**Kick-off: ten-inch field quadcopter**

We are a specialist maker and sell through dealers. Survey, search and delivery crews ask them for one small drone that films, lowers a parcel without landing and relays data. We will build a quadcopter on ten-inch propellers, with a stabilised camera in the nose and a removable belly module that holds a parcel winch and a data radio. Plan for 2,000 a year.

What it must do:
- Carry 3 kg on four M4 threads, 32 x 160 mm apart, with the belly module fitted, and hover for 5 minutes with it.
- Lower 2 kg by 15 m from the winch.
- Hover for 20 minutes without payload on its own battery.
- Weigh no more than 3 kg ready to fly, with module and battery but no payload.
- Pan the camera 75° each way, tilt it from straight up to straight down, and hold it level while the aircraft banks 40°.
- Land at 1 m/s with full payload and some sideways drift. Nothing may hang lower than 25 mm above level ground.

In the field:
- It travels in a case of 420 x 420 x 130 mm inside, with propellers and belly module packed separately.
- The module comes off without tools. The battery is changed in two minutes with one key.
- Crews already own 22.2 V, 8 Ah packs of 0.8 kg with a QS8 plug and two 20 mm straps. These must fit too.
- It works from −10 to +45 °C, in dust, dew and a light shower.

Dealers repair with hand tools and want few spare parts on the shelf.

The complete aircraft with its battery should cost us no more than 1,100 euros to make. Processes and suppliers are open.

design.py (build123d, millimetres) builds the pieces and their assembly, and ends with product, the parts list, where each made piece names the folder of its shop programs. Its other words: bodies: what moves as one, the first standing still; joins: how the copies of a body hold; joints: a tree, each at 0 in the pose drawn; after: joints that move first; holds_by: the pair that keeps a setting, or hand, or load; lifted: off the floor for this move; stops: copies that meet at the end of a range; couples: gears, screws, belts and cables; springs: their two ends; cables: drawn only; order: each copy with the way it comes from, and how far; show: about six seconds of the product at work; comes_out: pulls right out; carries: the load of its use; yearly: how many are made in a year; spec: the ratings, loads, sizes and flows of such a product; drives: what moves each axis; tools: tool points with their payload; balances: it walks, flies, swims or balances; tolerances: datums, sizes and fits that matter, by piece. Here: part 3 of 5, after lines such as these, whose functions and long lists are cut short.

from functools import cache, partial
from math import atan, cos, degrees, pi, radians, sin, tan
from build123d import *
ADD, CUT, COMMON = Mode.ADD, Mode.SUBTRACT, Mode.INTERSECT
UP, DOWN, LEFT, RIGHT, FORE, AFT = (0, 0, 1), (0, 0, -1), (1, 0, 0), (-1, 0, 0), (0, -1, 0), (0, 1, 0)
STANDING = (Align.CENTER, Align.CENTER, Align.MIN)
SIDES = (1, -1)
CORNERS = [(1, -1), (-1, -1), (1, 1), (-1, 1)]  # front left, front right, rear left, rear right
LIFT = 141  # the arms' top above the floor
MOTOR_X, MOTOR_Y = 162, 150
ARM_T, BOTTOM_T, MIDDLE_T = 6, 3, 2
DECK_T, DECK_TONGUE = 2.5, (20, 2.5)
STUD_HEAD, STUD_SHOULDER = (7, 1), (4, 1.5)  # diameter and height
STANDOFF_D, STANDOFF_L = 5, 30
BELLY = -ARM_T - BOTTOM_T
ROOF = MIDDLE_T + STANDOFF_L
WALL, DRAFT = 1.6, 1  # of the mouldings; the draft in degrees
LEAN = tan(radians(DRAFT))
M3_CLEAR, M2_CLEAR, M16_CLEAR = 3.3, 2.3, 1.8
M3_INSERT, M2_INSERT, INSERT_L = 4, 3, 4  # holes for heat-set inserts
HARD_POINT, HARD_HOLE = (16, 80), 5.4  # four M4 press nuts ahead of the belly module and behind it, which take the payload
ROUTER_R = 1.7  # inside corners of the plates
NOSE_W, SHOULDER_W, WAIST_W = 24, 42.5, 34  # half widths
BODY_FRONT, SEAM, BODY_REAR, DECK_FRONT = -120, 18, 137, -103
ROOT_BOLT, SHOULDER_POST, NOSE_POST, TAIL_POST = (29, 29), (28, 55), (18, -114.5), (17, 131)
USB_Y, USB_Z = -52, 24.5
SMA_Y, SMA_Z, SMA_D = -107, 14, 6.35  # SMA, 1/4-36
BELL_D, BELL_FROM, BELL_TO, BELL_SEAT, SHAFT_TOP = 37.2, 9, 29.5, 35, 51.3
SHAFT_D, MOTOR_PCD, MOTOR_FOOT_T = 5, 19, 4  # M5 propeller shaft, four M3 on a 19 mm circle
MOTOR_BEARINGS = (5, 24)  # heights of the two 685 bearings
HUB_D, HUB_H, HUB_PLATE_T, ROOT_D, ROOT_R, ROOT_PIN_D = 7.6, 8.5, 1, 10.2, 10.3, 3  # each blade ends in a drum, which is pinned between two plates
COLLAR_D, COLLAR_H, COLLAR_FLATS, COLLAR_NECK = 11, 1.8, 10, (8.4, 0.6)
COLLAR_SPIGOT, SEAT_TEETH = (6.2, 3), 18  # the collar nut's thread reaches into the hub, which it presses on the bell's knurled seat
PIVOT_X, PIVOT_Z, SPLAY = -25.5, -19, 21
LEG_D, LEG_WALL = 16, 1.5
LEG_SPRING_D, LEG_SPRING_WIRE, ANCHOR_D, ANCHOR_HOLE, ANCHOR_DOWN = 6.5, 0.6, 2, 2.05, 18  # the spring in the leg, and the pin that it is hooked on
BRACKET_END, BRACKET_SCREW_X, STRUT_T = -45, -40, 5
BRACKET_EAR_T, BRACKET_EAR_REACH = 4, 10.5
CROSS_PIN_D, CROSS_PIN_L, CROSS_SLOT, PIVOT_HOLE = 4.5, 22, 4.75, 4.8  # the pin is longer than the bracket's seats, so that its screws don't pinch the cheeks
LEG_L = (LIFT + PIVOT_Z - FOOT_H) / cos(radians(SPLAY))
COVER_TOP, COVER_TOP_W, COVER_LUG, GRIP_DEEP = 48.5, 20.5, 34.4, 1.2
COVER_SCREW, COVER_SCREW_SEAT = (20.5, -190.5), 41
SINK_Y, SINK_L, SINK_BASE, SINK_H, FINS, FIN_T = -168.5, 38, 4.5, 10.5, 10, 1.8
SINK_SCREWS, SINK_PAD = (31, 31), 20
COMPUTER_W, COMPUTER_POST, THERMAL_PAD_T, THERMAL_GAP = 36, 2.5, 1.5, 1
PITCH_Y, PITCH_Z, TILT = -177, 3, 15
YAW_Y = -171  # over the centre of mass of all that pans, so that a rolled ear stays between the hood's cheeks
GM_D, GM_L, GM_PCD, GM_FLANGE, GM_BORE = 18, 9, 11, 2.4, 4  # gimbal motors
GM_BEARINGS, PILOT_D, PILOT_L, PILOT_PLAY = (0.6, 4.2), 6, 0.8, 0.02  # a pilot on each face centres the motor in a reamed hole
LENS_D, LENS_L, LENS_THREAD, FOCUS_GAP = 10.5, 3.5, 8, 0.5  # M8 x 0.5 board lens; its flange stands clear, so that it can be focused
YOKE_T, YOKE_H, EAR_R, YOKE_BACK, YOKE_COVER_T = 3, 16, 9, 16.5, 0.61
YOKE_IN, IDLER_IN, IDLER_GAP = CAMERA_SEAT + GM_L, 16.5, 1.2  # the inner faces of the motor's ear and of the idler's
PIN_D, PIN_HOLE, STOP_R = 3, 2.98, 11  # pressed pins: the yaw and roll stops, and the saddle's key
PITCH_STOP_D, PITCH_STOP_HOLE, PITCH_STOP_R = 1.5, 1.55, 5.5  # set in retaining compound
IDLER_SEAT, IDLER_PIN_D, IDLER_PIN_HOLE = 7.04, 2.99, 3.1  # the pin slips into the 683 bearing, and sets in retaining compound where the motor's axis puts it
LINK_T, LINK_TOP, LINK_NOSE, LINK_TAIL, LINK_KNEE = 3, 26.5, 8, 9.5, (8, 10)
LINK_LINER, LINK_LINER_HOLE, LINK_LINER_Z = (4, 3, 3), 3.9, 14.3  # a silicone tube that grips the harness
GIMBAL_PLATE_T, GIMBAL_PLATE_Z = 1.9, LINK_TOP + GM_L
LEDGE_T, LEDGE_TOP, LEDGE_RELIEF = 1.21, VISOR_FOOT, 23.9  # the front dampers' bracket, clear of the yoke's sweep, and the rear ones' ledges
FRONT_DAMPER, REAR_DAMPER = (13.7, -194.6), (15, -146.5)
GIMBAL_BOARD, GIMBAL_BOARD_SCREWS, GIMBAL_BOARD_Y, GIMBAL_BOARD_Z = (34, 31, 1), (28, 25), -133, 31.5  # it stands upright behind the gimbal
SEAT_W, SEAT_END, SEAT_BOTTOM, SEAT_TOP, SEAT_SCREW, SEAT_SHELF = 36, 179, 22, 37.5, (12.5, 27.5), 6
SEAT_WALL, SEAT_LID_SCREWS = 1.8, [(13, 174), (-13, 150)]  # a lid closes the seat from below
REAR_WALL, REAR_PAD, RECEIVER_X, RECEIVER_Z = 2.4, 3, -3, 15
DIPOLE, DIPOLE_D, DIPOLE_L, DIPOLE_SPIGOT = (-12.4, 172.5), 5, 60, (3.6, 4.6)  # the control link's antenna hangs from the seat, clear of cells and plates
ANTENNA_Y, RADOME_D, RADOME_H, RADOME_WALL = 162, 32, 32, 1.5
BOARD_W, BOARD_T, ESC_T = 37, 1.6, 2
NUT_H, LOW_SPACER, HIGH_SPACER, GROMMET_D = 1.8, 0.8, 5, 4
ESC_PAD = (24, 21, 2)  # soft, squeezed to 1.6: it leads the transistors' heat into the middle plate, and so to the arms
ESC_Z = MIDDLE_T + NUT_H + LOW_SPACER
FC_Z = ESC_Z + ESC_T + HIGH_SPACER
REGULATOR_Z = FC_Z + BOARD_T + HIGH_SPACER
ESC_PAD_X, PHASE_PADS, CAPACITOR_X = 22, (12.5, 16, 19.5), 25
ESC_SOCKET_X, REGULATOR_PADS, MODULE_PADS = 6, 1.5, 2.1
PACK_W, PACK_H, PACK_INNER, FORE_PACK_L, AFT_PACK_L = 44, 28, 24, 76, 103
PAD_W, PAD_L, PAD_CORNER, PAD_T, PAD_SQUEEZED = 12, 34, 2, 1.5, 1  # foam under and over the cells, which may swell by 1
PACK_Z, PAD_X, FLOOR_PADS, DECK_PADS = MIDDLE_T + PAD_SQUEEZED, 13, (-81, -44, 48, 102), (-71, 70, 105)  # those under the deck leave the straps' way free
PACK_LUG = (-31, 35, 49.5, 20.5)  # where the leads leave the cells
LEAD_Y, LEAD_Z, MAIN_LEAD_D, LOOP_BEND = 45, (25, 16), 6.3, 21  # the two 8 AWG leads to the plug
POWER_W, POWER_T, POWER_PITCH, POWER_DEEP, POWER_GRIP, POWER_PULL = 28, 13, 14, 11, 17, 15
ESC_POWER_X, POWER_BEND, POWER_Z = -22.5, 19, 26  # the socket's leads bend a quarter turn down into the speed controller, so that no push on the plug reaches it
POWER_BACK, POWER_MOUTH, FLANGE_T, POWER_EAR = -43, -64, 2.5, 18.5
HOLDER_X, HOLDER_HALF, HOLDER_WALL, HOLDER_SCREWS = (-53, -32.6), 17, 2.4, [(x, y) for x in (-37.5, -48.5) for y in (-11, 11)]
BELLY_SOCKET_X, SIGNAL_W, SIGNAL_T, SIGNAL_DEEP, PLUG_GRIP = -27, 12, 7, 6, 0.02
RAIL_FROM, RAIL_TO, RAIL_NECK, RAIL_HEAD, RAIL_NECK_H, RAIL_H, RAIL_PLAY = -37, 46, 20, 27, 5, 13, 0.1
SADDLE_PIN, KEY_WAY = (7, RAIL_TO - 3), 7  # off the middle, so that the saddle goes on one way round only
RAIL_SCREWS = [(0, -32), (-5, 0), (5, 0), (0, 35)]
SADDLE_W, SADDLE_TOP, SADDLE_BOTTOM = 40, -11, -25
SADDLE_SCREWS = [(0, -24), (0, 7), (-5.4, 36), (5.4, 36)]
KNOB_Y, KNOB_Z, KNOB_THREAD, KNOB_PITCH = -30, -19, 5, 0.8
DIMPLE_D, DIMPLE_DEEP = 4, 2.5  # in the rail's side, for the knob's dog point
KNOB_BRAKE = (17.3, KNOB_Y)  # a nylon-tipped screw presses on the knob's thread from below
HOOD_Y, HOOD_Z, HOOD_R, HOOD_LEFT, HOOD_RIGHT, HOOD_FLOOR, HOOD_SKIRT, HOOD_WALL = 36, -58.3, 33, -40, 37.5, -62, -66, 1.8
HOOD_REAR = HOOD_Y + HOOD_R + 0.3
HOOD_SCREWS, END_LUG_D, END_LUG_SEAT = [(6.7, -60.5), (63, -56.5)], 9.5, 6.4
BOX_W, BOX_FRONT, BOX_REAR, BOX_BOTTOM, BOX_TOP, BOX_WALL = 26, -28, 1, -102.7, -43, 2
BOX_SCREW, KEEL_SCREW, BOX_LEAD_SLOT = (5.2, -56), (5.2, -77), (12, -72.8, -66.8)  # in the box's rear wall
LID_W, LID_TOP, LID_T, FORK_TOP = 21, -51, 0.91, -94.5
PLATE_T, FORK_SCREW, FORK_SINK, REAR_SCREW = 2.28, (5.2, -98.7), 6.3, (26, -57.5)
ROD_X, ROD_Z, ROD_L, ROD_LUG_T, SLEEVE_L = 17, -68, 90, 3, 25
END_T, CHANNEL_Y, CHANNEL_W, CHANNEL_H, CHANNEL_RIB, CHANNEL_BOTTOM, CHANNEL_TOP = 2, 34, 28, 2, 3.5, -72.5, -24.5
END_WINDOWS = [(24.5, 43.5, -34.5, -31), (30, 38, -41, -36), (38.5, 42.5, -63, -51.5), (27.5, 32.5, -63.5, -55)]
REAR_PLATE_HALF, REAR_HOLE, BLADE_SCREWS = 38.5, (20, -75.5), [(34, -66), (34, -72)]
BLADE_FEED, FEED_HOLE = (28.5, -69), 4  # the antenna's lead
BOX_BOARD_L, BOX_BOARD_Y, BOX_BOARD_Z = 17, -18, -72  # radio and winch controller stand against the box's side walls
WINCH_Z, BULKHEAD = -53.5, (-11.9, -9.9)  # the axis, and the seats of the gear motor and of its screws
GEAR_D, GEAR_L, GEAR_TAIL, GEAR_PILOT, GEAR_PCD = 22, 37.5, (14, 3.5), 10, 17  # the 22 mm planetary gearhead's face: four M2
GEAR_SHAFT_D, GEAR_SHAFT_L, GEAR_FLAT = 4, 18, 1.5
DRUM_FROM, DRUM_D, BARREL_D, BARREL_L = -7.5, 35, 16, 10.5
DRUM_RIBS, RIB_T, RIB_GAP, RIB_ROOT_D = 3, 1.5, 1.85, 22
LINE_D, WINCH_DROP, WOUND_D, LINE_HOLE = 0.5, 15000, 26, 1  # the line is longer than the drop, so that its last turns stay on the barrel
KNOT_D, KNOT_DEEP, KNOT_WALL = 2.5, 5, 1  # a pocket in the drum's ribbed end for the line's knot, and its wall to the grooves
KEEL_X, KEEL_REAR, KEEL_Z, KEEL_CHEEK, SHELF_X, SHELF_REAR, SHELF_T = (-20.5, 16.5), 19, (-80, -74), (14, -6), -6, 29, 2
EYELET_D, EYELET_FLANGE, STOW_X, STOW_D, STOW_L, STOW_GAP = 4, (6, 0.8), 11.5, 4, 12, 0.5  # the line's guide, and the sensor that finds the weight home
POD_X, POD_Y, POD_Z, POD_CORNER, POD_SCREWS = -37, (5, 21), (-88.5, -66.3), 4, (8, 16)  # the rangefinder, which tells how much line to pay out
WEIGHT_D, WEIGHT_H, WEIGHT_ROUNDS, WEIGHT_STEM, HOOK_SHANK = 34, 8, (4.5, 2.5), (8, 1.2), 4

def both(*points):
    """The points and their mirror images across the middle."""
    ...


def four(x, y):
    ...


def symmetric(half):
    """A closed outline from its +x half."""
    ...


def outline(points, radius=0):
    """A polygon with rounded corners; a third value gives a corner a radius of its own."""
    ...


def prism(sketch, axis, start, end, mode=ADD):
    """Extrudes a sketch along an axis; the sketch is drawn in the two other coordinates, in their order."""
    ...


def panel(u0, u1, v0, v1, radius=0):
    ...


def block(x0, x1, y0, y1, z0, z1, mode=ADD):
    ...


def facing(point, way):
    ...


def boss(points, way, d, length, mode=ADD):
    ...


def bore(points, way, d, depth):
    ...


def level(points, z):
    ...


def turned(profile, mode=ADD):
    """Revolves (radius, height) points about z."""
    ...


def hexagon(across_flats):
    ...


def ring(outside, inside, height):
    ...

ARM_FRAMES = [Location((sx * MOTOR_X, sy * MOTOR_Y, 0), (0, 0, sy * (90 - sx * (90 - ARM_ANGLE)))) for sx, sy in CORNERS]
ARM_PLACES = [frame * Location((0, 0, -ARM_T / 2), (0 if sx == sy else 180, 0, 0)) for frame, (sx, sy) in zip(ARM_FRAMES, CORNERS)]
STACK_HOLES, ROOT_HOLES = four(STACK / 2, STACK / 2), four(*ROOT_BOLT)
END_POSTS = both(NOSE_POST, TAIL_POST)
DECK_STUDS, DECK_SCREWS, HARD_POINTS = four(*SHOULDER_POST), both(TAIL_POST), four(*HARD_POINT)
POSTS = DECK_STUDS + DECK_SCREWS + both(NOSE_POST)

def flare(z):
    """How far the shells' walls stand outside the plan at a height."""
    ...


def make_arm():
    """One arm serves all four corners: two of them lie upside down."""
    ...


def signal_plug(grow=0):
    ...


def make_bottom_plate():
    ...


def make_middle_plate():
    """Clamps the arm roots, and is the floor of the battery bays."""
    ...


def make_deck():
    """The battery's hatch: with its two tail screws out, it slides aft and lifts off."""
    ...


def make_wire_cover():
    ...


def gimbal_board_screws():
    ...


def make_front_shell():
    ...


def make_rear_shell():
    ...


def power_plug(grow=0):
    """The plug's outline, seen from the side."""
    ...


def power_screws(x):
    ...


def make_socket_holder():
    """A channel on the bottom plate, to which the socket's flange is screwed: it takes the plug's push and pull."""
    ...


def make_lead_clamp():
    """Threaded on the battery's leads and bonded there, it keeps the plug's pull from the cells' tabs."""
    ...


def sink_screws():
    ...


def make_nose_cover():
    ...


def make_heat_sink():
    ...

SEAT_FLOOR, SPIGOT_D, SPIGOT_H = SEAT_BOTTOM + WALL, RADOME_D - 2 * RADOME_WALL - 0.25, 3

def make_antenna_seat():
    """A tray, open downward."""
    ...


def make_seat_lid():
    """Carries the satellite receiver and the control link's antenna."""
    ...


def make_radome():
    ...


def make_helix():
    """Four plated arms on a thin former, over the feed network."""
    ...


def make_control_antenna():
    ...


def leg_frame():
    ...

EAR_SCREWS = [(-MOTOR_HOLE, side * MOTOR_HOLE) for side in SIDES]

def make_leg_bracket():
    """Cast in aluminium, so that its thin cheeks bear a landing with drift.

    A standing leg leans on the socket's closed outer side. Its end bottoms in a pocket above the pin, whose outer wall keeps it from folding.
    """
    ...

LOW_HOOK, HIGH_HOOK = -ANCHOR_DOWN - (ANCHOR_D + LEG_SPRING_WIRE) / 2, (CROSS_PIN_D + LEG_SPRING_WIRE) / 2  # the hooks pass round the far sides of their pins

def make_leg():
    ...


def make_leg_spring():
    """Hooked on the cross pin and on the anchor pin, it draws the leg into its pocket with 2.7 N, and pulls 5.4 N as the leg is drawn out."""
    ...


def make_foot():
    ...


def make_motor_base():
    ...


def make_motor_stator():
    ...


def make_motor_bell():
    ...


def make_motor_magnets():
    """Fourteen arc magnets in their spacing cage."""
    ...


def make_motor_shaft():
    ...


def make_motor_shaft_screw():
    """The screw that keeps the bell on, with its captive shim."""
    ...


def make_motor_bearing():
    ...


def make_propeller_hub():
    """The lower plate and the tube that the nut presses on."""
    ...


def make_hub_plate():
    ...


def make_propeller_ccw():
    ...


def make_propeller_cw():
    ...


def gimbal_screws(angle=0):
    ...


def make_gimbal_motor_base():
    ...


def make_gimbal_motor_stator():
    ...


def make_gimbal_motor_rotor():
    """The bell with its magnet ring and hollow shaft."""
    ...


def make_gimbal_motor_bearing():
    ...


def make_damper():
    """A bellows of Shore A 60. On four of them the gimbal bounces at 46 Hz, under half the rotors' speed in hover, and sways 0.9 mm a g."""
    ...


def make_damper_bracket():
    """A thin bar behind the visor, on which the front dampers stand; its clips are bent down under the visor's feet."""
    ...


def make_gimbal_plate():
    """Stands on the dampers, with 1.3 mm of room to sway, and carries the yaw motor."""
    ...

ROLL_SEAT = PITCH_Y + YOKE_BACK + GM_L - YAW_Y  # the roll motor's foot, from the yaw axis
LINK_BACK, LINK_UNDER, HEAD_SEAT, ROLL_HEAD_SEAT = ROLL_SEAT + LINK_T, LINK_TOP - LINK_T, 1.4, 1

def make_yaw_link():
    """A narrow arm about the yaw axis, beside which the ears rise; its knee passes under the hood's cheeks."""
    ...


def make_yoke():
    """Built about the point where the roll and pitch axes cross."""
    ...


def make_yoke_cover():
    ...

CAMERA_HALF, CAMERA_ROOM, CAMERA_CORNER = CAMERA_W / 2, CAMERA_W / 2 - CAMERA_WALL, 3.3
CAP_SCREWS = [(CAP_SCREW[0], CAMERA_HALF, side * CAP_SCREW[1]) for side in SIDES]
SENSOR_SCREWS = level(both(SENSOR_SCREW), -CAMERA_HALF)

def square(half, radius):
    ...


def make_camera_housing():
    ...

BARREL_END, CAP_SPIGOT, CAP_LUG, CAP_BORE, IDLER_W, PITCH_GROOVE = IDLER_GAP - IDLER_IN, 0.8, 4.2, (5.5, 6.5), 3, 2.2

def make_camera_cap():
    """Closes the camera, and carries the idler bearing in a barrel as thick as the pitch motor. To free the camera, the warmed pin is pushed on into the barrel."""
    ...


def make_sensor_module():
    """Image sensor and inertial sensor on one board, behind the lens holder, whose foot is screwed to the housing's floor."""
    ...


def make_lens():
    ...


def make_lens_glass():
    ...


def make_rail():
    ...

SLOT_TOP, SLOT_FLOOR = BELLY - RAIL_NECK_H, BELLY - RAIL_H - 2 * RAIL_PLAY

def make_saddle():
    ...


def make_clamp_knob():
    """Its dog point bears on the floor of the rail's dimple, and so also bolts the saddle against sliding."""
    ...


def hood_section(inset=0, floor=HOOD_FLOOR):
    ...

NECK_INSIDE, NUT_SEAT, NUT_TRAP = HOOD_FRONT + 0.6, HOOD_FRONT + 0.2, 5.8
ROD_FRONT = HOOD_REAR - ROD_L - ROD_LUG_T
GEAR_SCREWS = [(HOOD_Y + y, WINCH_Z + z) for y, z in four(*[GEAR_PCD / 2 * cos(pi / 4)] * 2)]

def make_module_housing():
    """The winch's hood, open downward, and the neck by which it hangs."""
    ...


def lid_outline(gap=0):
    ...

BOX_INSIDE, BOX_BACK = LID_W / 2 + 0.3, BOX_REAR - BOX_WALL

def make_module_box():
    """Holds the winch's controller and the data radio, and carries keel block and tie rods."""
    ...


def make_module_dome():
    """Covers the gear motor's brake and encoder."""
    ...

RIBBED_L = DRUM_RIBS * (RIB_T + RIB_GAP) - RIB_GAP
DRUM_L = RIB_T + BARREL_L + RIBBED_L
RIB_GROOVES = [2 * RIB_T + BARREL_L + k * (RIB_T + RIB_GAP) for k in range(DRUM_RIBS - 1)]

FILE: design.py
SET_SCREW_Z, LINE_HOLE_R = RIB_T + BARREL_L / 2, (RIB_ROOT_D - KNOT_D) / 2 - KNOT_WALL
LINE_X, LINE_Y = 0, HOOD_Y - WOUND_D / 2
STOW_Y = LINE_Y + 0.5
WEIGHT_TOP = KEEL_Z[0] - EYELET_FLANGE[1] - WEIGHT_STEM[1]


def make_winch_motor():
    """Built along its axis, from the face that is screwed to the bulkhead."""
    r, (tail, tail_l) = GEAR_D / 2, GEAR_TAIL
    with BuildPart() as motor:
        turned([(0, -GEAR_L - tail_l), (tail / 2, -GEAR_L - tail_l, 0.5), (tail / 2, -GEAR_L), (r, -GEAR_L, 0.5), (r, -18.6), (r - 0.4, -18.3), (r, -18), (r, 0), (GEAR_PILOT / 2, 0), (GEAR_PILOT / 2, 2), (0, 2)])
        bore([(0, 0, 2)], DOWN, GEAR_SHAFT_D + 0.06, 12)
        bore([(y - HOOD_Y, z - WINCH_Z, 0) for y, z in GEAR_SCREWS], DOWN, 2, 4)
    return motor.part


def make_winch_shaft():
    with BuildPart() as shaft:
        turned([(0, -9.9), (GEAR_SHAFT_D / 2, -9.9), (GEAR_SHAFT_D / 2, GEAR_SHAFT_L - 0.3), (GEAR_SHAFT_D / 2 - 0.3, GEAR_SHAFT_L), (0, GEAR_SHAFT_L)])
        block(GEAR_FLAT, GEAR_SHAFT_D, -GEAR_SHAFT_D, GEAR_SHAFT_D, 6, GEAR_SHAFT_L, CUT)
    return shaft.part


def make_winch_drum():
    """A set screw bears on the shaft's flat. The line's end passes under the ribs, and its knot lies sunk in the drum's free end."""
    r, barrel, root = DRUM_D / 2, BARREL_D / 2, RIB_ROOT_D / 2
    grooves = [(RIB_T, BARREL_L, barrel), *[(z, RIB_GAP, root) for z in RIB_GROOVES]]
    with BuildPart() as drum:
        turned([(0, 0), (r, 0), *[p for z, width, floor in grooves for p in ((r, z), (floor, z), (floor, z + width), (r, z + width))], (r, DRUM_L), (0, DRUM_L)])
        Hole(GEAR_SHAFT_D / 2 + 0.01)
        bore([(0, 0, SET_SCREW_Z)], LEFT, 3, barrel)
        bore([(0, LINE_HOLE_R, DRUM_L)], DOWN, KNOT_D, KNOT_DEEP)
        bore([(0, LINE_HOLE_R, DRUM_L)], DOWN, LINE_HOLE, RIBBED_L)
    return drum.part


def make_keel_block():
    """Guides the line, and carries the rangefinder and the sensor that finds the weight home."""
    (right, left), (bottom, top), (cheek, front) = KEEL_X, KEEL_Z, KEEL_CHEEK
    with BuildPart() as keel:
        prism(outline([(right, BOX_REAR), (cheek, BOX_REAR, ROUTER_R), (cheek, front), (left, front), (left, SHELF_REAR, 3), (SHELF_X, SHELF_REAR, 3), (SHELF_X, KEEL_REAR, ROUTER_R), (right, KEEL_REAR)]), "z", bottom, top)
        block(right, left, KEEL_REAR, SHELF_REAR, bottom + SHELF_T, top, CUT)
        bore([(LINE_X, LINE_Y, bottom)], UP, EYELET_D + 0.1, SHELF_T)
        bore([(STOW_X, STOW_Y, bottom)], UP, STOW_D, SHELF_T)
        bore([(x, BOX_REAR, z) for x, z in both(KEEL_SCREW)], AFT, 3, 8)
        bore([(right, y, KEEL_SCREW[1]) for y in POD_SCREWS], LEFT, 2, 6)
    return keel.part


def make_line_guide():
    (flange, thickness), r = EYELET_FLANGE, EYELET_D / 2
    with BuildPart() as guide:
        turned([(0.8, -thickness, 0.6), (flange / 2, -thickness), (flange / 2, 0), (r, 0), (r, SHELF_T + 1), (0.8, SHELF_T + 1, 0.8)])
    return guide.part


def make_stow_sensor():
    with BuildPart() as sensor:
        Cylinder(STOW_D / 2, STOW_L, align=STANDING)
        chamfer(sensor.edges().filter_by(GeomType.CIRCLE), 0.3)
    return sensor.part


def make_rangefinder():
    (front, rear), (bottom, top), side = POD_Y, POD_Z, KEEL_X[0]
    with BuildPart() as pod:
        prism(outline([(POD_X, bottom, POD_CORNER), (side, bottom, 1), (side, top, 1), (POD_X, top, 1)]), "y", front, rear)
        bore([(side - 6.5, (front + rear) / 2 + way * 3.8, bottom) for way in SIDES], UP, 6, 1)  # its two lenses
        bore([(POD_X, y, KEEL_SCREW[1]) for y in POD_SCREWS], LEFT, M2_CLEAR, side - POD_X)
        bore([(POD_X, y, KEEL_SCREW[1]) for y in POD_SCREWS], LEFT, 4.2, 1)
    return pod.part


def make_hook_weight():
    """Keeps the line taut without a parcel. The line's knot lies in its bore, over the hook's shank."""
    r, (low, high), (stem, rise) = WEIGHT_D / 2, WEIGHT_ROUNDS, WEIGHT_STEM
    with BuildPart() as weight:
        turned([(LINE_HOLE / 2, rise), (stem / 2, rise), (stem / 2, 0, 0.4), (r, 0, high), (r, -WEIGHT_H, low), (1.5, -WEIGHT_H), (1.5, HOOK_SHANK + 1 - WEIGHT_H), (1.25, HOOK_SHANK + 1 - WEIGHT_H),
                (1.25, -1), (LINE_HOLE / 2, -0.7)])
    return weight.part


def make_hook():
    """Its collar bears on z = 0."""
    wire, r = 2.6, 4.5
    with BuildPart() as hook:
        turned([(0, -2.6), (1.6, -2.6), (1.6, -1), (3, -1), (3, 0), (1.5, 0), (1.5, HOOK_SHANK - 0.3), (1.2, HOOK_SHANK), (0, HOOK_SHANK)])
        with BuildSketch(Plane.XZ, mode=Mode.PRIVATE) as section:
            with Locations((0, -2.6)):
                Circle(wire / 2)
        revolve(section.sketch, Axis((0, 0, -2.6 - r), LEFT), 280)
    return hook.part


def make_end_plate():
    face, y0, y1 = HOOD_RIGHT + END_T, CHANNEL_Y - CHANNEL_W / 2, CHANNEL_Y + CHANNEL_W / 2
    channel = panel(y0, y1, CHANNEL_BOTTOM, CHANNEL_TOP, 1)
    with BuildSketch(mode=Mode.PRIVATE) as blank:
        add(hood_section())
        add(channel)
        with Locations(HOOD_SCREWS[0]):
            Circle(END_LUG_D / 2)
        fillet([v for v in blank.vertices() if abs((v - Vertex(*HOOD_SCREWS[0], 0)).center().length - END_LUG_D / 2) < 0.01 and v.X < HOOD_SCREWS[0][0] + END_LUG_D / 2 - 0.01], ROUTER_R)
        fillet([v for v in blank.vertices() if min(abs(v.X - y0), abs(v.X - y1)) < 0.01 and CHANNEL_BOTTOM + 2 < v.Y < CHANNEL_TOP - 2], ROUTER_R)
    with BuildPart() as plate:
        prism(blank.sketch, "x", HOOD_RIGHT, face)
        prism(channel, "x", face, face + CHANNEL_H)
        boss([(face, *HOOD_SCREWS[0])], LEFT, END_LUG_D - 0.5, CHANNEL_H)
        bore([(face, *HOOD_SCREWS[0])], LEFT, END_LUG_SEAT, CHANNEL_H)
        prism(panel(y0 + CHANNEL_RIB, y1 - CHANNEL_RIB, CHANNEL_BOTTOM - 4, -30, ROUTER_R), "x", face, face + CHANNEL_H, CUT)
        prism(panel(y0 + CHANNEL_RIB, y1 - CHANNEL_RIB, CHANNEL_BOTTOM - 4, -66, ROUTER_R), "x", HOOD_RIGHT, face, CUT)
        for window in END_WINDOWS:
            prism(panel(*window, ROUTER_R), "x", HOOD_RIGHT, face, CUT)
        bore([(face, CHANNEL_Y, -46.5)], RIGHT, 8, END_T)
        bore([(face, y, z) for y, z in HOOD_SCREWS], RIGHT, M3_CLEAR, END_T)
    return plate.part


def make_rear_plate():
    with BuildPart() as plate:
        with BuildSketch(Plane.XZ.offset(-HOOD_REAR)):
            add(outline(symmetric([(REAR_PLATE_HALF, -42.5, 4), (REAR_PLATE_HALF, -76, 1), (29, -77), (3, -84)])))
            with Locations(*both(REAR_SCREW, (ROD_X, ROD_Z), REAR_HOLE)):
                Circle(M3_CLEAR / 2, mode=CUT)
            with Locations(*BLADE_SCREWS):
                Circle(M2_CLEAR / 2, mode=CUT)
            with Locations(BLADE_FEED):
                Circle(FEED_HOLE / 2, mode=CUT)
        extrude(amount=-PLATE_T)
    return plate.part


def make_blade_antenna():
    back, spigot = HOOD_REAR + PLATE_T, [(BLADE_FEED[0], HOOD_REAR - 1, BLADE_FEED[1])]
    with BuildPart() as blade:
        prism(outline([(25.5, -62), (REAR_PLATE_HALF, -62), (REAR_PLATE_HALF, -100), (31.5, -100), (27, -77), (25.5, -75)], 0.8), "y", back, back + 4)
        boss(spigot, AFT, FEED_HOLE - 0.4, PLATE_T + 1)  # takes the lead through the plate
        bore([(x, back, z) for x, z in BLADE_SCREWS], AFT, 2, 3.4)
        bore(spigot, AFT, 1.4, PLATE_T + 4)
    return blade.part


def make_box_lid():
    with BuildPart() as lid:
        with BuildSketch(Plane.XZ.offset(-BOX_FRONT)):
            add(lid_outline())
            with Locations(*both(FORK_SCREW)):
                Circle(M3_CLEAR / 2, mode=CUT)
        extrude(amount=-LID_T)
    return lid.part


def make_prong_fork():
    with BuildPart() as fork:
        with BuildSketch(Plane.XZ.offset(-BOX_FRONT)):
            add(outline(symmetric([(11.5, FORK_TOP), (18.5, -109.5), (14.3, -109.5), (10.8, -103)]), 0.5))
        extrude(amount=PLATE_T)
        with Locations([facing((x, BOX_FRONT - PLATE_T, z), FORE) for x, z in both(FORK_SCREW)]):
            CounterSinkHole(M3_CLEAR / 2, FORK_SINK / 2, counter_sink_angle=90)
    return fork.part


# ---- Boards, battery and plugs
def board(width, length, thickness, holes, hole):
    with BuildPart() as bare:
        with BuildSketch():
            RectangleRounded(width, length, 2)
            with Locations(*holes):
                Circle(hole / 2, mode=CUT)
        extrude(amount=thickness)
    return bare.part


def make_flight_controller():
    return board(BOARD_W, BOARD_W, BOARD_T, STACK_HOLES, GROMMET_D)


def make_stack_grommet():
    """Its collar lines the flight controller's hole, so that the board touches no screw."""
    with BuildPart() as grommet:
        turned([(1.5, 0), (3, 0), (3, HIGH_SPACER), (GROMMET_D / 2, HIGH_SPACER), (GROMMET_D / 2, HIGH_SPACER + BOARD_T / 2), (1.5, HIGH_SPACER + BOARD_T / 2)])
    return grommet.part


def make_regulator():
    return board(BOARD_W, BOARD_W, BOARD_T, STACK_HOLES, 3.2)


def make_gimbal_board():
    return board(*GIMBAL_BOARD, four(GIMBAL_BOARD_SCREWS[0] / 2, GIMBAL_BOARD_SCREWS[1] / 2), 2.2)


def make_speed_controller():
    with BuildPart() as esc:
        add(board(48, 42, ESC_T, STACK_HOLES, 3.2))
        prism(panel(20, CAPACITOR_X + 3.5, -5, 5, 1), "z", 0, ESC_T)
        for z in (-1, ESC_T):  # 24 transistors
            with Locations((0, 0, z)):
                with GridLocations(6, 7.2, 4, 3):
                    Box(5, 6, 1, align=STANDING)
        with Locations(*[(x, y, ESC_T) for pad in PHASE_PADS for x, y in four(ESC_PAD_X, pad)]):
            Box(3.5, 2.6, 0.3, align=STANDING)
        terminals = [(ESC_POWER_X, side * POWER_PITCH / 2) for side in SIDES]  # plated holes for the supply, on two ears
        boss(level(terminals, 0), UP, 9, ESC_T)
        boss(level(terminals, ESC_T), UP, 7, 0.3)
        bore(level(terminals, 0), UP, 4.5, ESC_T + 0.3)
        with Locations(*level(both((REGULATOR_PADS, 19)), ESC_T)):
            Box(2, 3, 0.3, align=STANDING)
        with Locations(*[(ESC_POWER_X, side * MODULE_PADS, ESC_T) for side in SIDES]):
            Box(2.5, 1.6, 0.3, align=STANDING)
        block(ESC_SOCKET_X - 5, ESC_SOCKET_X + 5, -20, -15.5, ESC_T, ESC_T + 2.9)  # socket for the flight controller's lead
        bore([(CAPACITOR_X, side * 2.5, 0) for side in SIDES], UP, 0.9, ESC_T)
    return esc.part


def make_capacitor():
    with BuildPart() as capacitor:
        turned([(0, 0), (5, 0, 0.6), (5, 2), (4.6, 2.6), (5, 3.2), (5, 21, 0.6), (0, 21)])
        boss([(0, side * 2.5, 0) for side in SIDES], DOWN, 0.8, 3)
    return capacitor.part


def pack(length, way):
    """A block of cells that lies fore (way -1) or aft of the stack; its leads leave by a lug on the side."""
    x, near, far, z = PACK_LUG
    with BuildPart() as cells:
        prism(panel(-PACK_W / 2, PACK_W / 2, PACK_Z, PACK_Z + PACK_H, 2), "y", way * PACK_INNER, way * (PACK_INNER + length))
        block(x, 2 - PACK_W / 2, way * near, way * far, z, PACK_Z + PACK_H)
    return cells.part


def make_fore_pack():
    x, near, far, z = PACK_LUG
    with BuildPart() as cells:
        add(pack(FORE_PACK_L, -1))
        block(x, x + 4, -near - 1.5, 1.5 - far, z + 2.5, z + 7.5, CUT)  # the charger's balance socket
    return cells.part


def make_aft_pack():
    with BuildPart() as cells:
        add(pack(AFT_PACK_L, 1))
        block(PACK_LUG[0], 2 - PACK_W / 2, LEAD_Y - 4.5, LEAD_Y + 4.5, LEAD_Z[1] - 4, PACK_LUG[3])  # the main leads' terminals
    return cells.part


def make_battery_pad():
    """Foam, drawn as cut: the cells squeeze it by a third."""
    with BuildPart() as pad:
        with BuildSketch():
            RectangleRounded(PAD_W, PAD_L, PAD_CORNER)
        extrude(amount=PAD_T)
    return pad.part


def make_belly_socket():
    """Its flange lies between the bottom and middle plates."""
    with BuildPart() as socket:
        prism(signal_plug(), "z", BELLY, 0)
        block(-SIGNAL_T / 2, SIGNAL_T / 2, -SIGNAL_W / 2 - 3, SIGNAL_W / 2 + 3, -ARM_T, 0)
        prism(signal_plug(-1), "z", BELLY, BELLY + SIGNAL_DEEP, CUT)
    return socket.part


def make_module_plug():
    with BuildPart() as plug:
        prism(signal_plug(), "z", -9, 0)
        prism(signal_plug(PLUG_GRIP - 1), "z", 0, SIGNAL_DEEP)
    return plug.part


def make_power_socket():
    with BuildPart() as socket:
        prism(power_plug(), "x", POWER_MOUTH, POWER_BACK)
        prism(panel(-POWER_EAR - 4, POWER_EAR + 4, POWER_Z - POWER_T / 2 - 2, POWER_Z + POWER_T / 2, 2), "x", HOLDER_X[0] - FLANGE_T, HOLDER_X[0])
        bore(power_screws(HOLDER_X[0]), RIGHT, M3_CLEAR, FLANGE_T)
        prism(power_plug(-1.2), "x", POWER_MOUTH, POWER_MOUTH + POWER_DEEP, CUT)
        boss([(POWER_BACK, side * POWER_PITCH / 2, POWER_Z) for side in SIDES], LEFT, 7, ESC_POWER_X - POWER_BEND - POWER_BACK)  # sleeved solder cups
    return socket.part


def make_pack_plug():
    with BuildPart() as plug:
        prism(power_plug(), "x", POWER_MOUTH - POWER_GRIP, POWER_MOUTH)
        prism(power_plug(PLUG_GRIP - 1.2), "x", POWER_MOUTH, POWER_MOUTH + POWER_DEEP)
    return plug.part


def make_antenna_socket():
    with BuildPart() as socket:
        prism(hexagon(8), "z", -WALL - 2, -WALL)
        boss([(0, 0, -WALL - 2)], DOWN, 3, 3)
        boss([(0, 0, -WALL)], UP, SMA_D, 13)
        bore([(0, 0, 13 - WALL)], DOWN, 4.6, 2)
    return socket.part


def make_antenna_nut():
    with BuildPart() as nut:
        Cylinder(5, 0.8, align=STANDING)
        prism(hexagon(8), "z", 0.8, 3.2)
        Cylinder(3.9, 4.4, align=STANDING)
        Hole(SMA_D / 2)
    return nut.part


def make_usb_socket():
    with BuildPart() as usb:
        block(-1.5, 0, -8.5, 8.5, -4, 4)
        prism(panel(-4.5, 4.5, -1.6, 1.6, 1.5), "x", -6, 1.2)
        prism(panel(-4.2, 4.2, -1.3, 1.3, 1.2), "x", -4.5, 1.2, CUT)
        block(-5, 0, -3.3, 3.3, -0.35, 0.35)
    return usb.part


def make_computer():
    """Hangs by four tapped posts, whose tops lie at z = 0."""
    screws = four(SINK_SCREWS[0] / 2, SINK_SCREWS[1] / 2)
    with BuildPart() as computer:
        prism(square(COMPUTER_W / 2, 2), "z", -COMPUTER_POST - 1.2, -COMPUTER_POST)
        boss(level(screws, 0), DOWN, 4, COMPUTER_POST)
        prism(square(8, 0), "z", -COMPUTER_POST, -THERMAL_GAP)  # processor
        block(-12, 12, -12, 8, -COMPUTER_POST - 2.8, -COMPUTER_POST - 1.2)  # the transmitter's shield
        block(-11, 11, 13, 17.5, -COMPUTER_POST - 3.2, -COMPUTER_POST - 1.2)  # sockets
        bore(level(screws, 0), DOWN, 2, COMPUTER_POST + 1.2)
    return computer.part


def make_thermal_pad(width, length, thickness):
    with BuildPart() as pad:
        Box(width, length, thickness, align=STANDING)
    return pad.part


def radio(width, length, height, socket=7):
    """A small board with its shield can and socket."""
    with BuildPart() as module:
        Box(width, length, 1.2, align=STANDING)
        block(1 - width / 2, width / 2 - 1, 6 - length / 2, length / 2 - 1, 1.2, height)
        block(-socket / 2, socket / 2, -length / 2, 4.5 - length / 2, 1.2, 3.6)
    return module.part


def make_satellite_receiver():
    return radio(17, 24, 4)


def make_control_receiver():
    return radio(11, 18, 3.4)


def make_data_radio():
    return radio(36, BOX_BOARD_L, 7, 14)


def make_winch_controller():
    return radio(36, BOX_BOARD_L, 5, 24)


# ---- Standard parts
def make_button_screw(length):
    with BuildPart() as screw:
        turned([(0, -length), (1.15, -length), (1.5, 0.35 - length), (1.5, 0), (2.85, 0), (2.85, 0.25), (2.3, 1.1, 2), (1.3, 1.65), (0, 1.65)])
        prism(hexagon(2), "z", 0.6, 1.65, CUT)
    return screw.part


def make_countersunk_screw(length):
    with BuildPart() as screw:
        turned([(0, -length), (1.2, -length), (1.5, 0.3 - length), (1.5, -1.86), (3.36, 0), (0, 0)])
        prism(hexagon(2), "z", -1.1, 0, CUT)
    return screw.part


def make_cap_screw(length):
    with BuildPart() as screw:
        turned([(0, -length), (0.75, -length), (1, 0.25 - length), (1, 0), (1.9, 0), (1.9, 1.8), (1.7, 2), (0, 2)])
        prism(hexagon(1.5), "z", 1, 2, CUT)
    return screw.part


def make_pan_screw(d, length, head, height):
    with BuildPart() as screw:
        turned([(0, -length), (0.38 * d, -length), (d / 2, 0.12 * d - length), (d / 2, 0), (head / 2, 0), (head / 2, 0.45 * height), (0.3 * head, height), (0, height)])
        with Locations((0, 0, height)):
            with PolarLocations(0, 2, angular_range=180):
                Box(head / 2, d / 5, height, mode=CUT)
    return screw.part


def make_fork_screw(length):
    with BuildPart() as screw:
        turned([(0, -length), (1.2, -length), (1.5, 0.3 - length), (1.5, 1.5 - FORK_SINK / 2), (2.75, 2.75 - FORK_SINK / 2), (2.75, 0), (0, 0)])
        with PolarLocations(0, 2, angular_range=180):
            Box(3, 0.6, 2, mode=CUT)
    return screw.part


def make_hexagon_bolt(length):
    with BuildPart() as bolt:
        prism(hexagon(5.5), "z", 0, 2)
        boss([(0, 0, 0)], DOWN, 3, length)
    return bolt.part


def make_nut(d, across_flats, height, collar=0):
    with BuildPart() as nut:
        prism(hexagon(across_flats), "z", 0, height)
        turned([(0, 0), (across_flats / 2, 0), (0.6 * across_flats, 0.06 * across_flats), (0.6 * across_flats, height - 0.06 * across_flats), (across_flats / 2, height), (0, height)], COMMON)
        if collar:
            boss([(0, 0, height)], UP, across_flats - 0.3, collar)
        Hole(d / 2)
    return nut.part


def make_propeller_nut():
    """It bears on z = 0."""
    (spigot, length), (neck, rise), r = COLLAR_SPIGOT, COLLAR_NECK, COLLAR_D / 2
    with BuildPart() as nut:
        turned([(SHAFT_D / 2, -length), (spigot / 2, -length), (spigot / 2, 0), (neck / 2, 0), (neck / 2, rise), (r, rise), (r, rise + COLLAR_H, 0.4), (SHAFT_D / 2, rise + COLLAR_H)])
        for side in SIDES:
            block(side * COLLAR_FLATS / 2, side * r, -r, r, 0, rise + COLLAR_H, CUT)
    return nut.part


def make_set_screw():
    """Its nylon tip stands on z = 0."""
    with BuildPart() as screw:
        turned([(0, 0), (0.75, 0), (0.75, 0.75), (1.2, 0.75), (1.5, 1.05), (1.5, 3.7), (1.2, 4), (0, 4)])
        prism(hexagon(1.5), "z", 2.8, 4, CUT)
    return screw.part


def make_drum_screw():
    with BuildPart() as screw:
        turned([(0, -6), (1, -6), (1.5, -5.5), (1.5, -0.3), (1.2, 0), (0, 0)])
        prism(hexagon(1.5), "z", -2, 0, CUT)
    return screw.part


def make_press_nut(d, hole, outside, height):
    with BuildPart() as nut:
        turned([(d / 2, -0.9), (hole / 2, -0.9), (hole / 2, 0), (outside / 2, 0), (outside / 2, height), (d / 2, height)])
    return nut.part


def make_deck_stud():
    """Its shoulder stands on z = 0."""
    (head, head_h), (shoulder, shoulder_h) = STUD_HEAD, STUD_SHOULDER
    top = shoulder_h + head_h
    with BuildPart() as stud:
        turned([(0, -6), (1.2, -6), (1.5, -5.7), (1.5, 0), (shoulder / 2, 0), (shoulder / 2, shoulder_h), (head / 2 - 0.3, shoulder_h), (head / 2, shoulder_h + 0.3), (head / 2, top), (0, top)])
        prism(hexagon(2), "z", top - 1.5, top, CUT)
    return stud.part


def make_insert(d, outside):
    with BuildPart() as insert:
        turned([(d / 2, 0), (outside / 2, 0), (outside / 2, -INSERT_L), (d / 2, -INSERT_L)])
    return insert.part


def make_standoff():
    with BuildPart() as standoff:
        Cylinder(STANDOFF_D / 2, STANDOFF_L, align=STANDING)
        bore([(0, 0, 0), (0, 0, STANDOFF_L - 8)], UP, 3, 8)
    return standoff.part


def make_tie_rod():
    with BuildPart() as rod:
        prism(hexagon(5.5), "z", 0, ROD_L)
        bore([(0, 0, 0), (0, 0, ROD_L - 8)], UP, 3, 8)
    return rod.part


def make_pin(d, length):
    with BuildPart() as pin:
        Cylinder(d / 2, length, align=STANDING)
        chamfer(pin.edges().filter_by(GeomType.CIRCLE), d / 10)
    return pin.part


# ---- Places
BODY = Pos(0, 0, LIFT)
ARMS = [BODY * frame for frame in ARM_FRAMES]
LEGS = [arm * leg_frame() for arm in ARMS]
ROTORS = [BODY * Pos(sx * MOTOR_X, sy * MOTOR_Y) * Rot(0, 0, phase) for (sx, sy), phase in zip(CORNERS, (35, 80, 40, 105))]
HUB = Pos(0, 0, BELL_SEAT + HUB_H / 2)
YAW_LINK = BODY * Pos(0, YAW_Y, 0)
YOKE = BODY * Pos(0, PITCH_Y, PITCH_Z)
CAMERA = YOKE * Rot(TILT, 0, 0)
ROLL_STATOR = YAW_LINK * Plane((0, ROLL_SEAT, PITCH_Z), x_dir=UP, z_dir=FORE).location
YAW_STATOR = YAW_LINK * Plane((0, 0, GIMBAL_PLATE_Z), x_dir=LEFT, z_dir=DOWN).location
PITCH_MOTOR = Plane((YOKE_IN, 0, 0), x_dir=UP, z_dir=RIGHT).location
GIMBAL_STATORS = [YAW_STATOR, ROLL_STATOR, YOKE * PITCH_MOTOR]
GIMBAL_ROTORS = [YAW_STATOR * Rot(0, 0, 90), ROLL_STATOR, CAMERA * PITCH_MOTOR]
GIMBAL_BOARD_PLACE = BODY * Plane((0, GIMBAL_BOARD_Y, GIMBAL_BOARD_Z), x_dir=LEFT, z_dir=FORE).location
COMPUTER_Z = COVER_TOP - WALL


def on_wall(side, half, y, z):
    """A place on a side wall's face, which leans by the draft; its x is along the body, its z points out."""
    return BODY * Plane((side * (half + flare(z)), y, z), x_dir=AFT, z_dir=(side, 0, LEAN)).location


def in_box(side):
    """A board's place on a side wall of the module's box, with its sockets aft."""
    wall = BOX_INSIDE - (BOX_BOARD_Y - BOX_FRONT - LID_T) * LEAN
    return BODY * Plane((side * wall, BOX_BOARD_Y, BOX_BOARD_Z), x_dir=(0, 0, -side), z_dir=(-side, -LEAN, 0)).location


SMA_PLACES = [on_wall(side, NOSE_W, SMA_Y, SMA_Z) for side in SIDES]
USB_PLACE = on_wall(1, SHOULDER_W - WALL, USB_Y, USB_Z) * Plane((0, 0, 0), x_dir=UP, z_dir=AFT).location
RECEIVER_Y = BODY_REAR - REAR_WALL + flare(RECEIVER_Z)
GEAR_MOTOR, DRUM = (BODY * Plane((x, HOOD_Y, WINCH_Z), x_dir=DOWN, z_dir=LEFT).location for x in (BULKHEAD[0], DRUM_FROM))
WEIGHT = BODY * Pos(LINE_X, LINE_Y, WEIGHT_TOP)
BLADES = [HUB * Rot(0, 0, angle) for angle in (0, 120, 240)]
LENS_Y = -CAMERA_HALF - FOCUS_GAP


def put(piece, points, way=UP, frame=BODY):
    return [frame * facing(p, way) * piece for p in points]


def on_arms(piece, points, way=UP):
    return [copy for arm in ARMS for copy in put(piece, points, way, arm)]


def across(points, y):
    return [(x, y, z) for x, z in points]


if __name__ == "__main__":
    arm, wire_cover, bracket, leg, foot = make_arm(), make_wire_cover(), make_leg_bracket(), make_leg(), make_foot()
    base, windings, bell, magnets, shaft = make_motor_base(), make_motor_stator(), make_motor_bell(), make_motor_magnets(), make_motor_shaft()
    bearing, shaft_screw, cw, ccw = make_motor_bearing(), make_motor_shaft_screw(), make_propeller_cw(), make_propeller_ccw()
    small_base, small_windings, small_rotor, small_bearing = make_gimbal_motor_base(), make_gimbal_motor_stator(), make_gimbal_motor_rotor(), make_gimbal_motor_bearing()
    hub, top_plate, root_pin = make_propeller_hub(), make_hub_plate(), make_pin(ROOT_PIN_D, HUB_H)
    lock_nut, small_screw = make_nut(3, 5.5, 2.4, 1.6), make_pan_screw(2, 5, 4, 1.6)
    button = {length: make_button_screw(length) for length in (6, 8, 10, 14, 16, 35)}
    micro, sunk, insert = make_pan_screw(1.6, 4, 3.2, 1.3), make_countersunk_screw(8), make_insert(3, M3_INSERT)
    pad, grommet, small_insert = make_battery_pad(), make_stack_grommet(), make_insert(2, M2_INSERT)
    sma, sma_nut, yoke_cover, stop_pin = make_antenna_socket(), make_antenna_nut(), make_yoke_cover(), make_pin(PIN_D, 14)
    assembly = Compound(children=[
        BODY * make_bottom_plate(),  # Bottom plate-1
        *[BODY * place * arm for place in ARM_PLACES],  # Arm
        BODY * make_middle_plate(),  # Middle plate-1
        BODY * make_deck(),  # Deck-1
        *put(make_nut(3, 5.5, NUT_H), level(STACK_HOLES + ROOT_HOLES, MIDDLE_T)),  # Plate nut, thread lock
        *put(make_press_nut(4, HARD_HOLE, 7.9, 2), level(HARD_POINTS, -ARM_T)),  # Payload nut
        *put(ring(6, 3.2, ARM_T), level(END_POSTS, -ARM_T)),  # Plate spacer
        *put(make_standoff(), level(POSTS, MIDDLE_T)),  # Standoff
        *put(button[14], level(ROOT_HOLES, BELLY), DOWN),  # Root screw, thread lock
        *put(button[16], level(POSTS, BELLY), DOWN),  # Standoff screw, thread lock
        *put(button[35], level(STACK_HOLES, BELLY), DOWN),  # Stack screw
        *put(make_deck_stud(), level(DECK_STUDS, ROOF)),  # Deck stud, thread lock

        *put(sunk, level(DECK_SCREWS, ROOF + DECK_T)),  # Deck screw, nylon patch
        *[place * wire_cover for place in ARMS],  # Wire cover
        *[place * bracket for place in ARMS],  # Leg bracket
        *[place * leg for place in LEGS],  # Leg
        *[place * Pos(0, 0, -LEG_L) * foot for place in LEGS],  # Foot
        *[place * Location((0, 0, LOW_HOOK), (0, 0, 90)) * make_leg_spring() for place in LEGS],  # Leg spring
        *[place * facing((-LEG_D / 2, 0, -ANCHOR_DOWN), LEFT) * make_pin(ANCHOR_D, LEG_D) for place in LEGS],  # Spring anchor
        *on_arms(button[10], [(BRACKET_SCREW_X, 0, 0)]),  # Bracket screw, thread lock
        *on_arms(ring(CROSS_PIN_D, 3, CROSS_PIN_L), [(PIVOT_X, -CROSS_PIN_L / 2, PIVOT_Z)], AFT),  # Leg cross pin
        *[arm * facing((PIVOT_X, side * CROSS_PIN_L / 2, PIVOT_Z), (0, side, 0)) * button[8] for arm in ARMS for side in SIDES],  # Leg screw, thread lock
        *on_arms(button[14], level(EAR_SCREWS, -ARM_T - BRACKET_EAR_T), DOWN),  # Inner motor screw, thread lock
        *on_arms(button[10], [(-x, y, -ARM_T) for x, y in EAR_SCREWS], DOWN),  # Outer motor screw, thread lock
        *[place * base for place in ARMS],  # Motor base
        *[place * windings for place in ARMS],  # Motor stator
        *on_arms(bearing, [(0, 0, z) for z in MOTOR_BEARINGS]),  # Motor bearing
        *[place * bell for place in ROTORS],  # Motor bell
        *[place * magnets for place in ROTORS],  # Motor magnets
        *[place * shaft for place in ROTORS],  # Motor shaft
        *on_arms(shaft_screw, [(0, 0, MOTOR_BEARINGS[0])]),  # Motor shaft retainer
        *[place * HUB * hub for place in ROTORS],  # Propeller hub
        *[place * HUB * top_plate for place in ROTORS],  # Hub plate
        *[place * root * Pos(ROOT_R, 0, -HUB_H / 2) * root_pin for place in ROTORS for root in BLADES],  # Blade pin
        *[ROTORS[k] * root * cw for k in (0, 3) for root in BLADES],  # Propeller CW
        *[ROTORS[k] * root * ccw for k in (1, 2) for root in BLADES],  # Propeller CCW
        *on_arms(make_propeller_nut(), [(0, 0, BELL_SEAT + HUB_H)]),  # Propeller nut
        *put(ring(6, 3, LOW_SPACER), level(STACK_HOLES, ESC_Z - LOW_SPACER)),  # Low stack spacer
        *put(grommet, level(STACK_HOLES, FC_Z - HIGH_SPACER)),  # High stack spacer
        *put(grommet, level(STACK_HOLES, REGULATOR_Z), DOWN),  # High stack spacer
        BODY * Pos(0, 0, MIDDLE_T) * make_thermal_pad(*ESC_PAD),  # Stack thermal pad-1
        BODY * Pos(0, 0, ESC_Z) * make_speed_controller(),  # Speed controller-1
        BODY * Pos(CAPACITOR_X, 0, ESC_Z + ESC_T) * make_capacitor(),  # Capacitor-1
        BODY * Pos(0, 0, FC_Z) * make_flight_controller(),  # Flight controller-1
        BODY * Pos(0, 0, REGULATOR_Z) * make_regulator(),  # Regulator-1
        *put(lock_nut, level(STACK_HOLES, REGULATOR_Z + BOARD_T)),  # Stack nut
        BODY * Plane((RECEIVER_X, RECEIVER_Y, RECEIVER_Z), x_dir=LEFT, z_dir=(0, -1, -LEAN)).location * make_control_receiver(),  # Control receiver-1
        BODY * Pos(BELLY_SOCKET_X, 0, 0) * make_belly_socket(),  # Belly socket-1
        BODY * make_front_shell(),  # Front shell-1
        BODY * make_rear_shell(),  # Rear shell-1
        *[place * sma for place in SMA_PLACES],  # Antenna socket
        *[place * sma_nut for place in SMA_PLACES],  # Antenna nut
        USB_PLACE * make_usb_socket(),  # USB socket-1
        BODY * make_socket_holder(),  # Socket holder-1
        *put(insert, level(HOLDER_SCREWS, -ARM_T), DOWN),  # Holder insert
        *put(insert, power_screws(HOLDER_X[0]), RIGHT),  # Holder insert
        *put(button[8], level(HOLDER_SCREWS, BELLY), DOWN),  # Holder screw, thread lock
        *put(button[8], power_screws(HOLDER_X[0] - FLANGE_T), RIGHT),  # Holder screw, thread lock
        BODY * make_power_socket(),  # Power socket-1
        *[BODY * Pos(x, y, z) * pad for z, row in ((MIDDLE_T, FLOOR_PADS), (ROOF - PAD_T, DECK_PADS)) for x, y in both(*[(PAD_X, y) for y in row])],  # Battery pad
        BODY * make_fore_pack(),  # Fore battery-1
        BODY * make_aft_pack(),  # Aft battery-1
        BODY * make_lead_clamp(),  # Lead clamp-1
        BODY * make_pack_plug(),  # Battery plug-1
        BODY * make_nose_cover(),  # Nose cover-1
        *put(small_insert, level(both(COVER_SCREW), ROOF)),  # Nose insert
        *put(small_insert, gimbal_board_screws(), FORE),  # Nose insert
        *put(small_insert, level(both(COVER_SCREW), LEDGE_TOP), DOWN),  # Nose insert
        *put(make_cap_screw(12), level(both(COVER_SCREW), COVER_SCREW_SEAT)),  # Front cover screw, nylon patch
        *put(button[8], level(both(NOSE_POST), COVER_LUG)),  # Rear cover screw, nylon patch
        BODY * Pos(0, SINK_Y, COVER_TOP) * make_heat_sink(),  # Heat sink-1
        *put(make_cap_screw(10), level(sink_screws(), COVER_TOP + SINK_BASE)),  # Heat sink screw, nylon patch
        BODY * Pos(0, SINK_Y, COMPUTER_Z - THERMAL_PAD_T) * make_thermal_pad(16, 16, THERMAL_PAD_T),  # Thermal pad-1
        BODY * Pos(0, SINK_Y, COMPUTER_Z) * make_computer(),  # Computer-1
        BODY * make_antenna_seat(),  # Antenna seat-1
        *put(insert, across(both(SEAT_SCREW), BODY_REAR), FORE),  # Seat insert
        *put(button[8], across(both(SEAT_SCREW), BODY_REAR - REAR_PAD), FORE),  # Seat screw, nylon patch
        BODY * make_seat_lid(),  # Seat lid-1
        *put(small_insert, level(SEAT_LID_SCREWS, SEAT_FLOOR), DOWN),  # Lid insert
        *put(small_screw, level(SEAT_LID_SCREWS, SEAT_BOTTOM), DOWN),  # Lid screw, nylon patch
        BODY * Pos(0, ANTENNA_Y - 2, SEAT_FLOOR) * make_satellite_receiver(),  # Satellite receiver-1
        BODY * Pos(0, ANTENNA_Y, SEAT_TOP + SPIGOT_H) * make_helix(),  # Helix antenna-1
        BODY * Pos(0, ANTENNA_Y, SEAT_TOP) * make_radome(),  # Radome-1
        BODY * Pos(*DIPOLE, SEAT_BOTTOM) * make_control_antenna(),  # Control antenna-1
        BODY * make_damper_bracket(),  # Damper bracket-1
        *put(make_cap_screw(5), level(both(COVER_SCREW), LEDGE_TOP - LEDGE_T), DOWN),  # Damper bracket screw, nylon patch
        *put(make_damper(), level(both(FRONT_DAMPER, REAR_DAMPER), LEDGE_TOP)),  # Damper
        BODY * make_gimbal_plate(),  # Gimbal plate-1
        GIMBAL_BOARD_PLACE * make_gimbal_board(),  # Gimbal board-1
        *put(small_screw, [(x, y - GIMBAL_BOARD[2], z) for x, y, z in gimbal_board_screws()], FORE),  # Board screw, nylon patch
        *[place * small_base for place in GIMBAL_STATORS],  # Gimbal motor base
        *[place * small_windings for place in GIMBAL_STATORS],  # Gimbal motor stator
        *[place * Pos(0, 0, z) * small_bearing for place in GIMBAL_STATORS for z in GM_BEARINGS],  # Gimbal motor bearing
        *[place * small_rotor for place in GIMBAL_ROTORS],  # Gimbal motor rotor
        *[copy for place, wall in zip(GIMBAL_STATORS, (GIMBAL_PLATE_T, LINK_T - ROLL_HEAD_SEAT, YOKE_T - HEAD_SEAT)) for copy in put(micro, level(gimbal_screws(), -wall), DOWN, place)],  # Stator screw, thread lock
        *put(make_pan_screw(1.6, 5, 3.2, 1.3), level(gimbal_screws(), GM_L + LINK_T), UP, GIMBAL_ROTORS[0]),  # Link screw, thread lock
        *[copy for place, wall in zip(GIMBAL_ROTORS[1:], (YOKE_T - ROLL_HEAD_SEAT, 2)) for copy in put(micro, level(gimbal_screws(), GM_L + wall), UP, place)],  # Rotor screw, thread lock
        YAW_LINK * make_yaw_link(),  # Yaw link-1
        YOKE * make_yoke(),  # Yoke-1
        *[YOKE * Plane((x, 0, 0), x_dir=AFT, z_dir=LEFT).location * yoke_cover for x in (YOKE_IN + YOKE_T, -IDLER_IN - YOKE_T - YOKE_COVER_T)],  # Yoke cover
        *put(ring(*LINK_LINER), [(0, LINK_BACK, LINK_LINER_Z)], FORE, YAW_LINK),  # Link liner
        *put(stop_pin, [(0, STOP_R, LINK_UNDER)], UP, YAW_LINK),  # Stop pin
        *put(stop_pin, [(-STOP_R, YOKE_BACK - YOKE_T, 0)], AFT, YOKE),  # Stop pin
        *put(make_pin(PITCH_STOP_D, 6), [(-IDLER_IN - YOKE_T, PITCH_STOP_R, 0)], LEFT, YOKE),  # Pitch stop pin
        *put(make_pin(IDLER_PIN_D, 6), [(0.5 - IDLER_IN - YOKE_T, 0, 0)], LEFT, YOKE),  # Idler pin
        *put(ring(4.3, 3, IDLER_W), [(BARREL_END, 0, 0)], LEFT, YOKE),  # Idler inner ring
        *put(ring(7, 4.4, IDLER_W), [(BARREL_END, 0, 0)], LEFT, CAMERA),  # Idler outer ring
        CAMERA * make_camera_housing(),  # Camera housing-1
        CAMERA * make_camera_cap(),  # Camera cap-1
        *put(micro, CAP_SCREWS, AFT, CAMERA),  # Camera screw, thread lock
        CAMERA * make_sensor_module(),  # Camera module-1
        *put(micro, SENSOR_SCREWS, DOWN, CAMERA),  # Sensor screw, thread lock
        *put(make_lens(), [(0, LENS_Y, 0)], FORE, CAMERA),  # Lens barrel
        *put(make_lens_glass(), [(0, LENS_Y + 1 - LENS_L, 0)], FORE, CAMERA),  # Lens glass
        BODY * make_rail(),  # Rail-1
        *put(button[8], level(RAIL_SCREWS, -ARM_T)),  # Rail screw, thread lock
        BODY * make_saddle(),  # Saddle-1
        *put(make_pin(PIN_D, 6), [(*SADDLE_PIN, SADDLE_BOTTOM)]),  # Saddle pin
        *put(sunk, level(SADDLE_SCREWS, SLOT_FLOOR)),  # Saddle screw, thread lock
        *put(make_clamp_knob(), [(RAIL_HEAD / 2 - DIMPLE_DEEP, KNOB_Y, KNOB_Z)], LEFT),  # Clamp knob
        *put(make_set_screw(), [(*KNOB_BRAKE, KNOB_Z - KNOB_THREAD / 2)], DOWN),  # Knob brake screw
        BODY * make_module_housing(),  # Module housing-1
        *put(insert, level(SADDLE_SCREWS, SADDLE_BOTTOM)),  # Module insert
        *put(insert, [(HOOD_RIGHT, y, z) for y, z in HOOD_SCREWS], LEFT),  # Module insert
        *put(insert, across(both(REAR_SCREW), HOOD_REAR), AFT),  # Module insert
        *put(insert, across(both(FORK_SCREW), BOX_FRONT + LID_T), FORE),  # Module insert
        *put(make_module_dome(), [(HOOD_LEFT, HOOD_Y, WINCH_Z)], RIGHT),  # Module dome
        GEAR_MOTOR * make_winch_motor(),  # Winch motor-1
        GEAR_MOTOR * make_winch_shaft(),  # Winch shaft-1
        *put(small_screw, [(BULKHEAD[1], y, z) for y, z in GEAR_SCREWS], LEFT),  # Winch screw, thread lock
        DRUM * make_winch_drum(),  # Winch drum-1
        *put(make_drum_screw(), [(GEAR_FLAT + 6, 0, SET_SCREW_Z)], LEFT, DRUM),  # Drum screw, thread lock
        DRUM * Pos(0, 0, RIB_T + LINE_D / 2) * ring(WOUND_D, BARREL_D, BARREL_L - LINE_D),  # Winch line-1
        WEIGHT * make_hook_weight(),  # Hook weight-1
        WEIGHT * Pos(0, 0, -WEIGHT_H) * make_hook(),  # Hook-1
        BODY * make_module_box(),  # Module box-1
        *put(button[10], across(both(BOX_SCREW), BOX_BACK), FORE),  # Box screw
        *put(lock_nut, across(both(BOX_SCREW), NUT_SEAT), AFT),  # Box nut
        BODY * make_keel_block(),  # Keel block-1
        *put(button[8], across(both(KEEL_SCREW), BOX_BACK), FORE),  # Keel screw, thread lock
        BODY * Pos(LINE_X, LINE_Y, KEEL_Z[0]) * make_line_guide(),  # Line guide-1
        BODY * Pos(STOW_X, STOW_Y, WEIGHT_TOP + STOW_GAP) * make_stow_sensor(),  # Stow sensor-1
        BODY * Pos(STOW_X, STOW_Y, KEEL_Z[0] + SHELF_T) * make_nut(STOW_D, 6, 2),  # Sensor nut-1
        BODY * make_rangefinder(),  # Rangefinder-1
        *put(make_cap_screw(20), [(POD_X + 1, y, KEEL_SCREW[1]) for y in POD_SCREWS], RIGHT),  # Rangefinder screw, thread lock
        BODY * Pos(BELLY_SOCKET_X, 0, BELLY) * make_module_plug(),  # Module plug-1
        BODY * make_end_plate(),  # End plate-1
        BODY * make_rear_plate(),  # Rear plate-1
        *put(button[6], [(HOOD_RIGHT + END_T, y, z) for y, z in HOOD_SCREWS], LEFT),  # Module screw, thread lock
        *put(button[6], across(both(REAR_SCREW, (ROD_X, ROD_Z)), HOOD_REAR + PLATE_T), AFT),  # Module screw, thread lock
        *put(make_tie_rod(), across(both((ROD_X, ROD_Z)), HOOD_REAR), FORE),  # Tie rod
        *put(ring(4.5, 3.1, SLEEVE_L), across(both((ROD_X, ROD_Z)), ROD_FRONT), FORE),  # Rod sleeve
        *put(make_hexagon_bolt(35), across(both((ROD_X, ROD_Z)), ROD_FRONT - SLEEVE_L), FORE),  # Rod bolt, thread lock
        BODY * make_blade_antenna(),  # Blade antenna-1
        *put(small_screw, across(BLADE_SCREWS, HOOD_REAR), FORE),  # Blade screw
        in_box(1) * make_data_radio(),  # Data radio-1
        in_box(-1) * make_winch_controller(),  # Winch controller-1
        BODY * make_box_lid(),  # Box lid-1
        BODY * make_prong_fork(),  # Prong fork-1
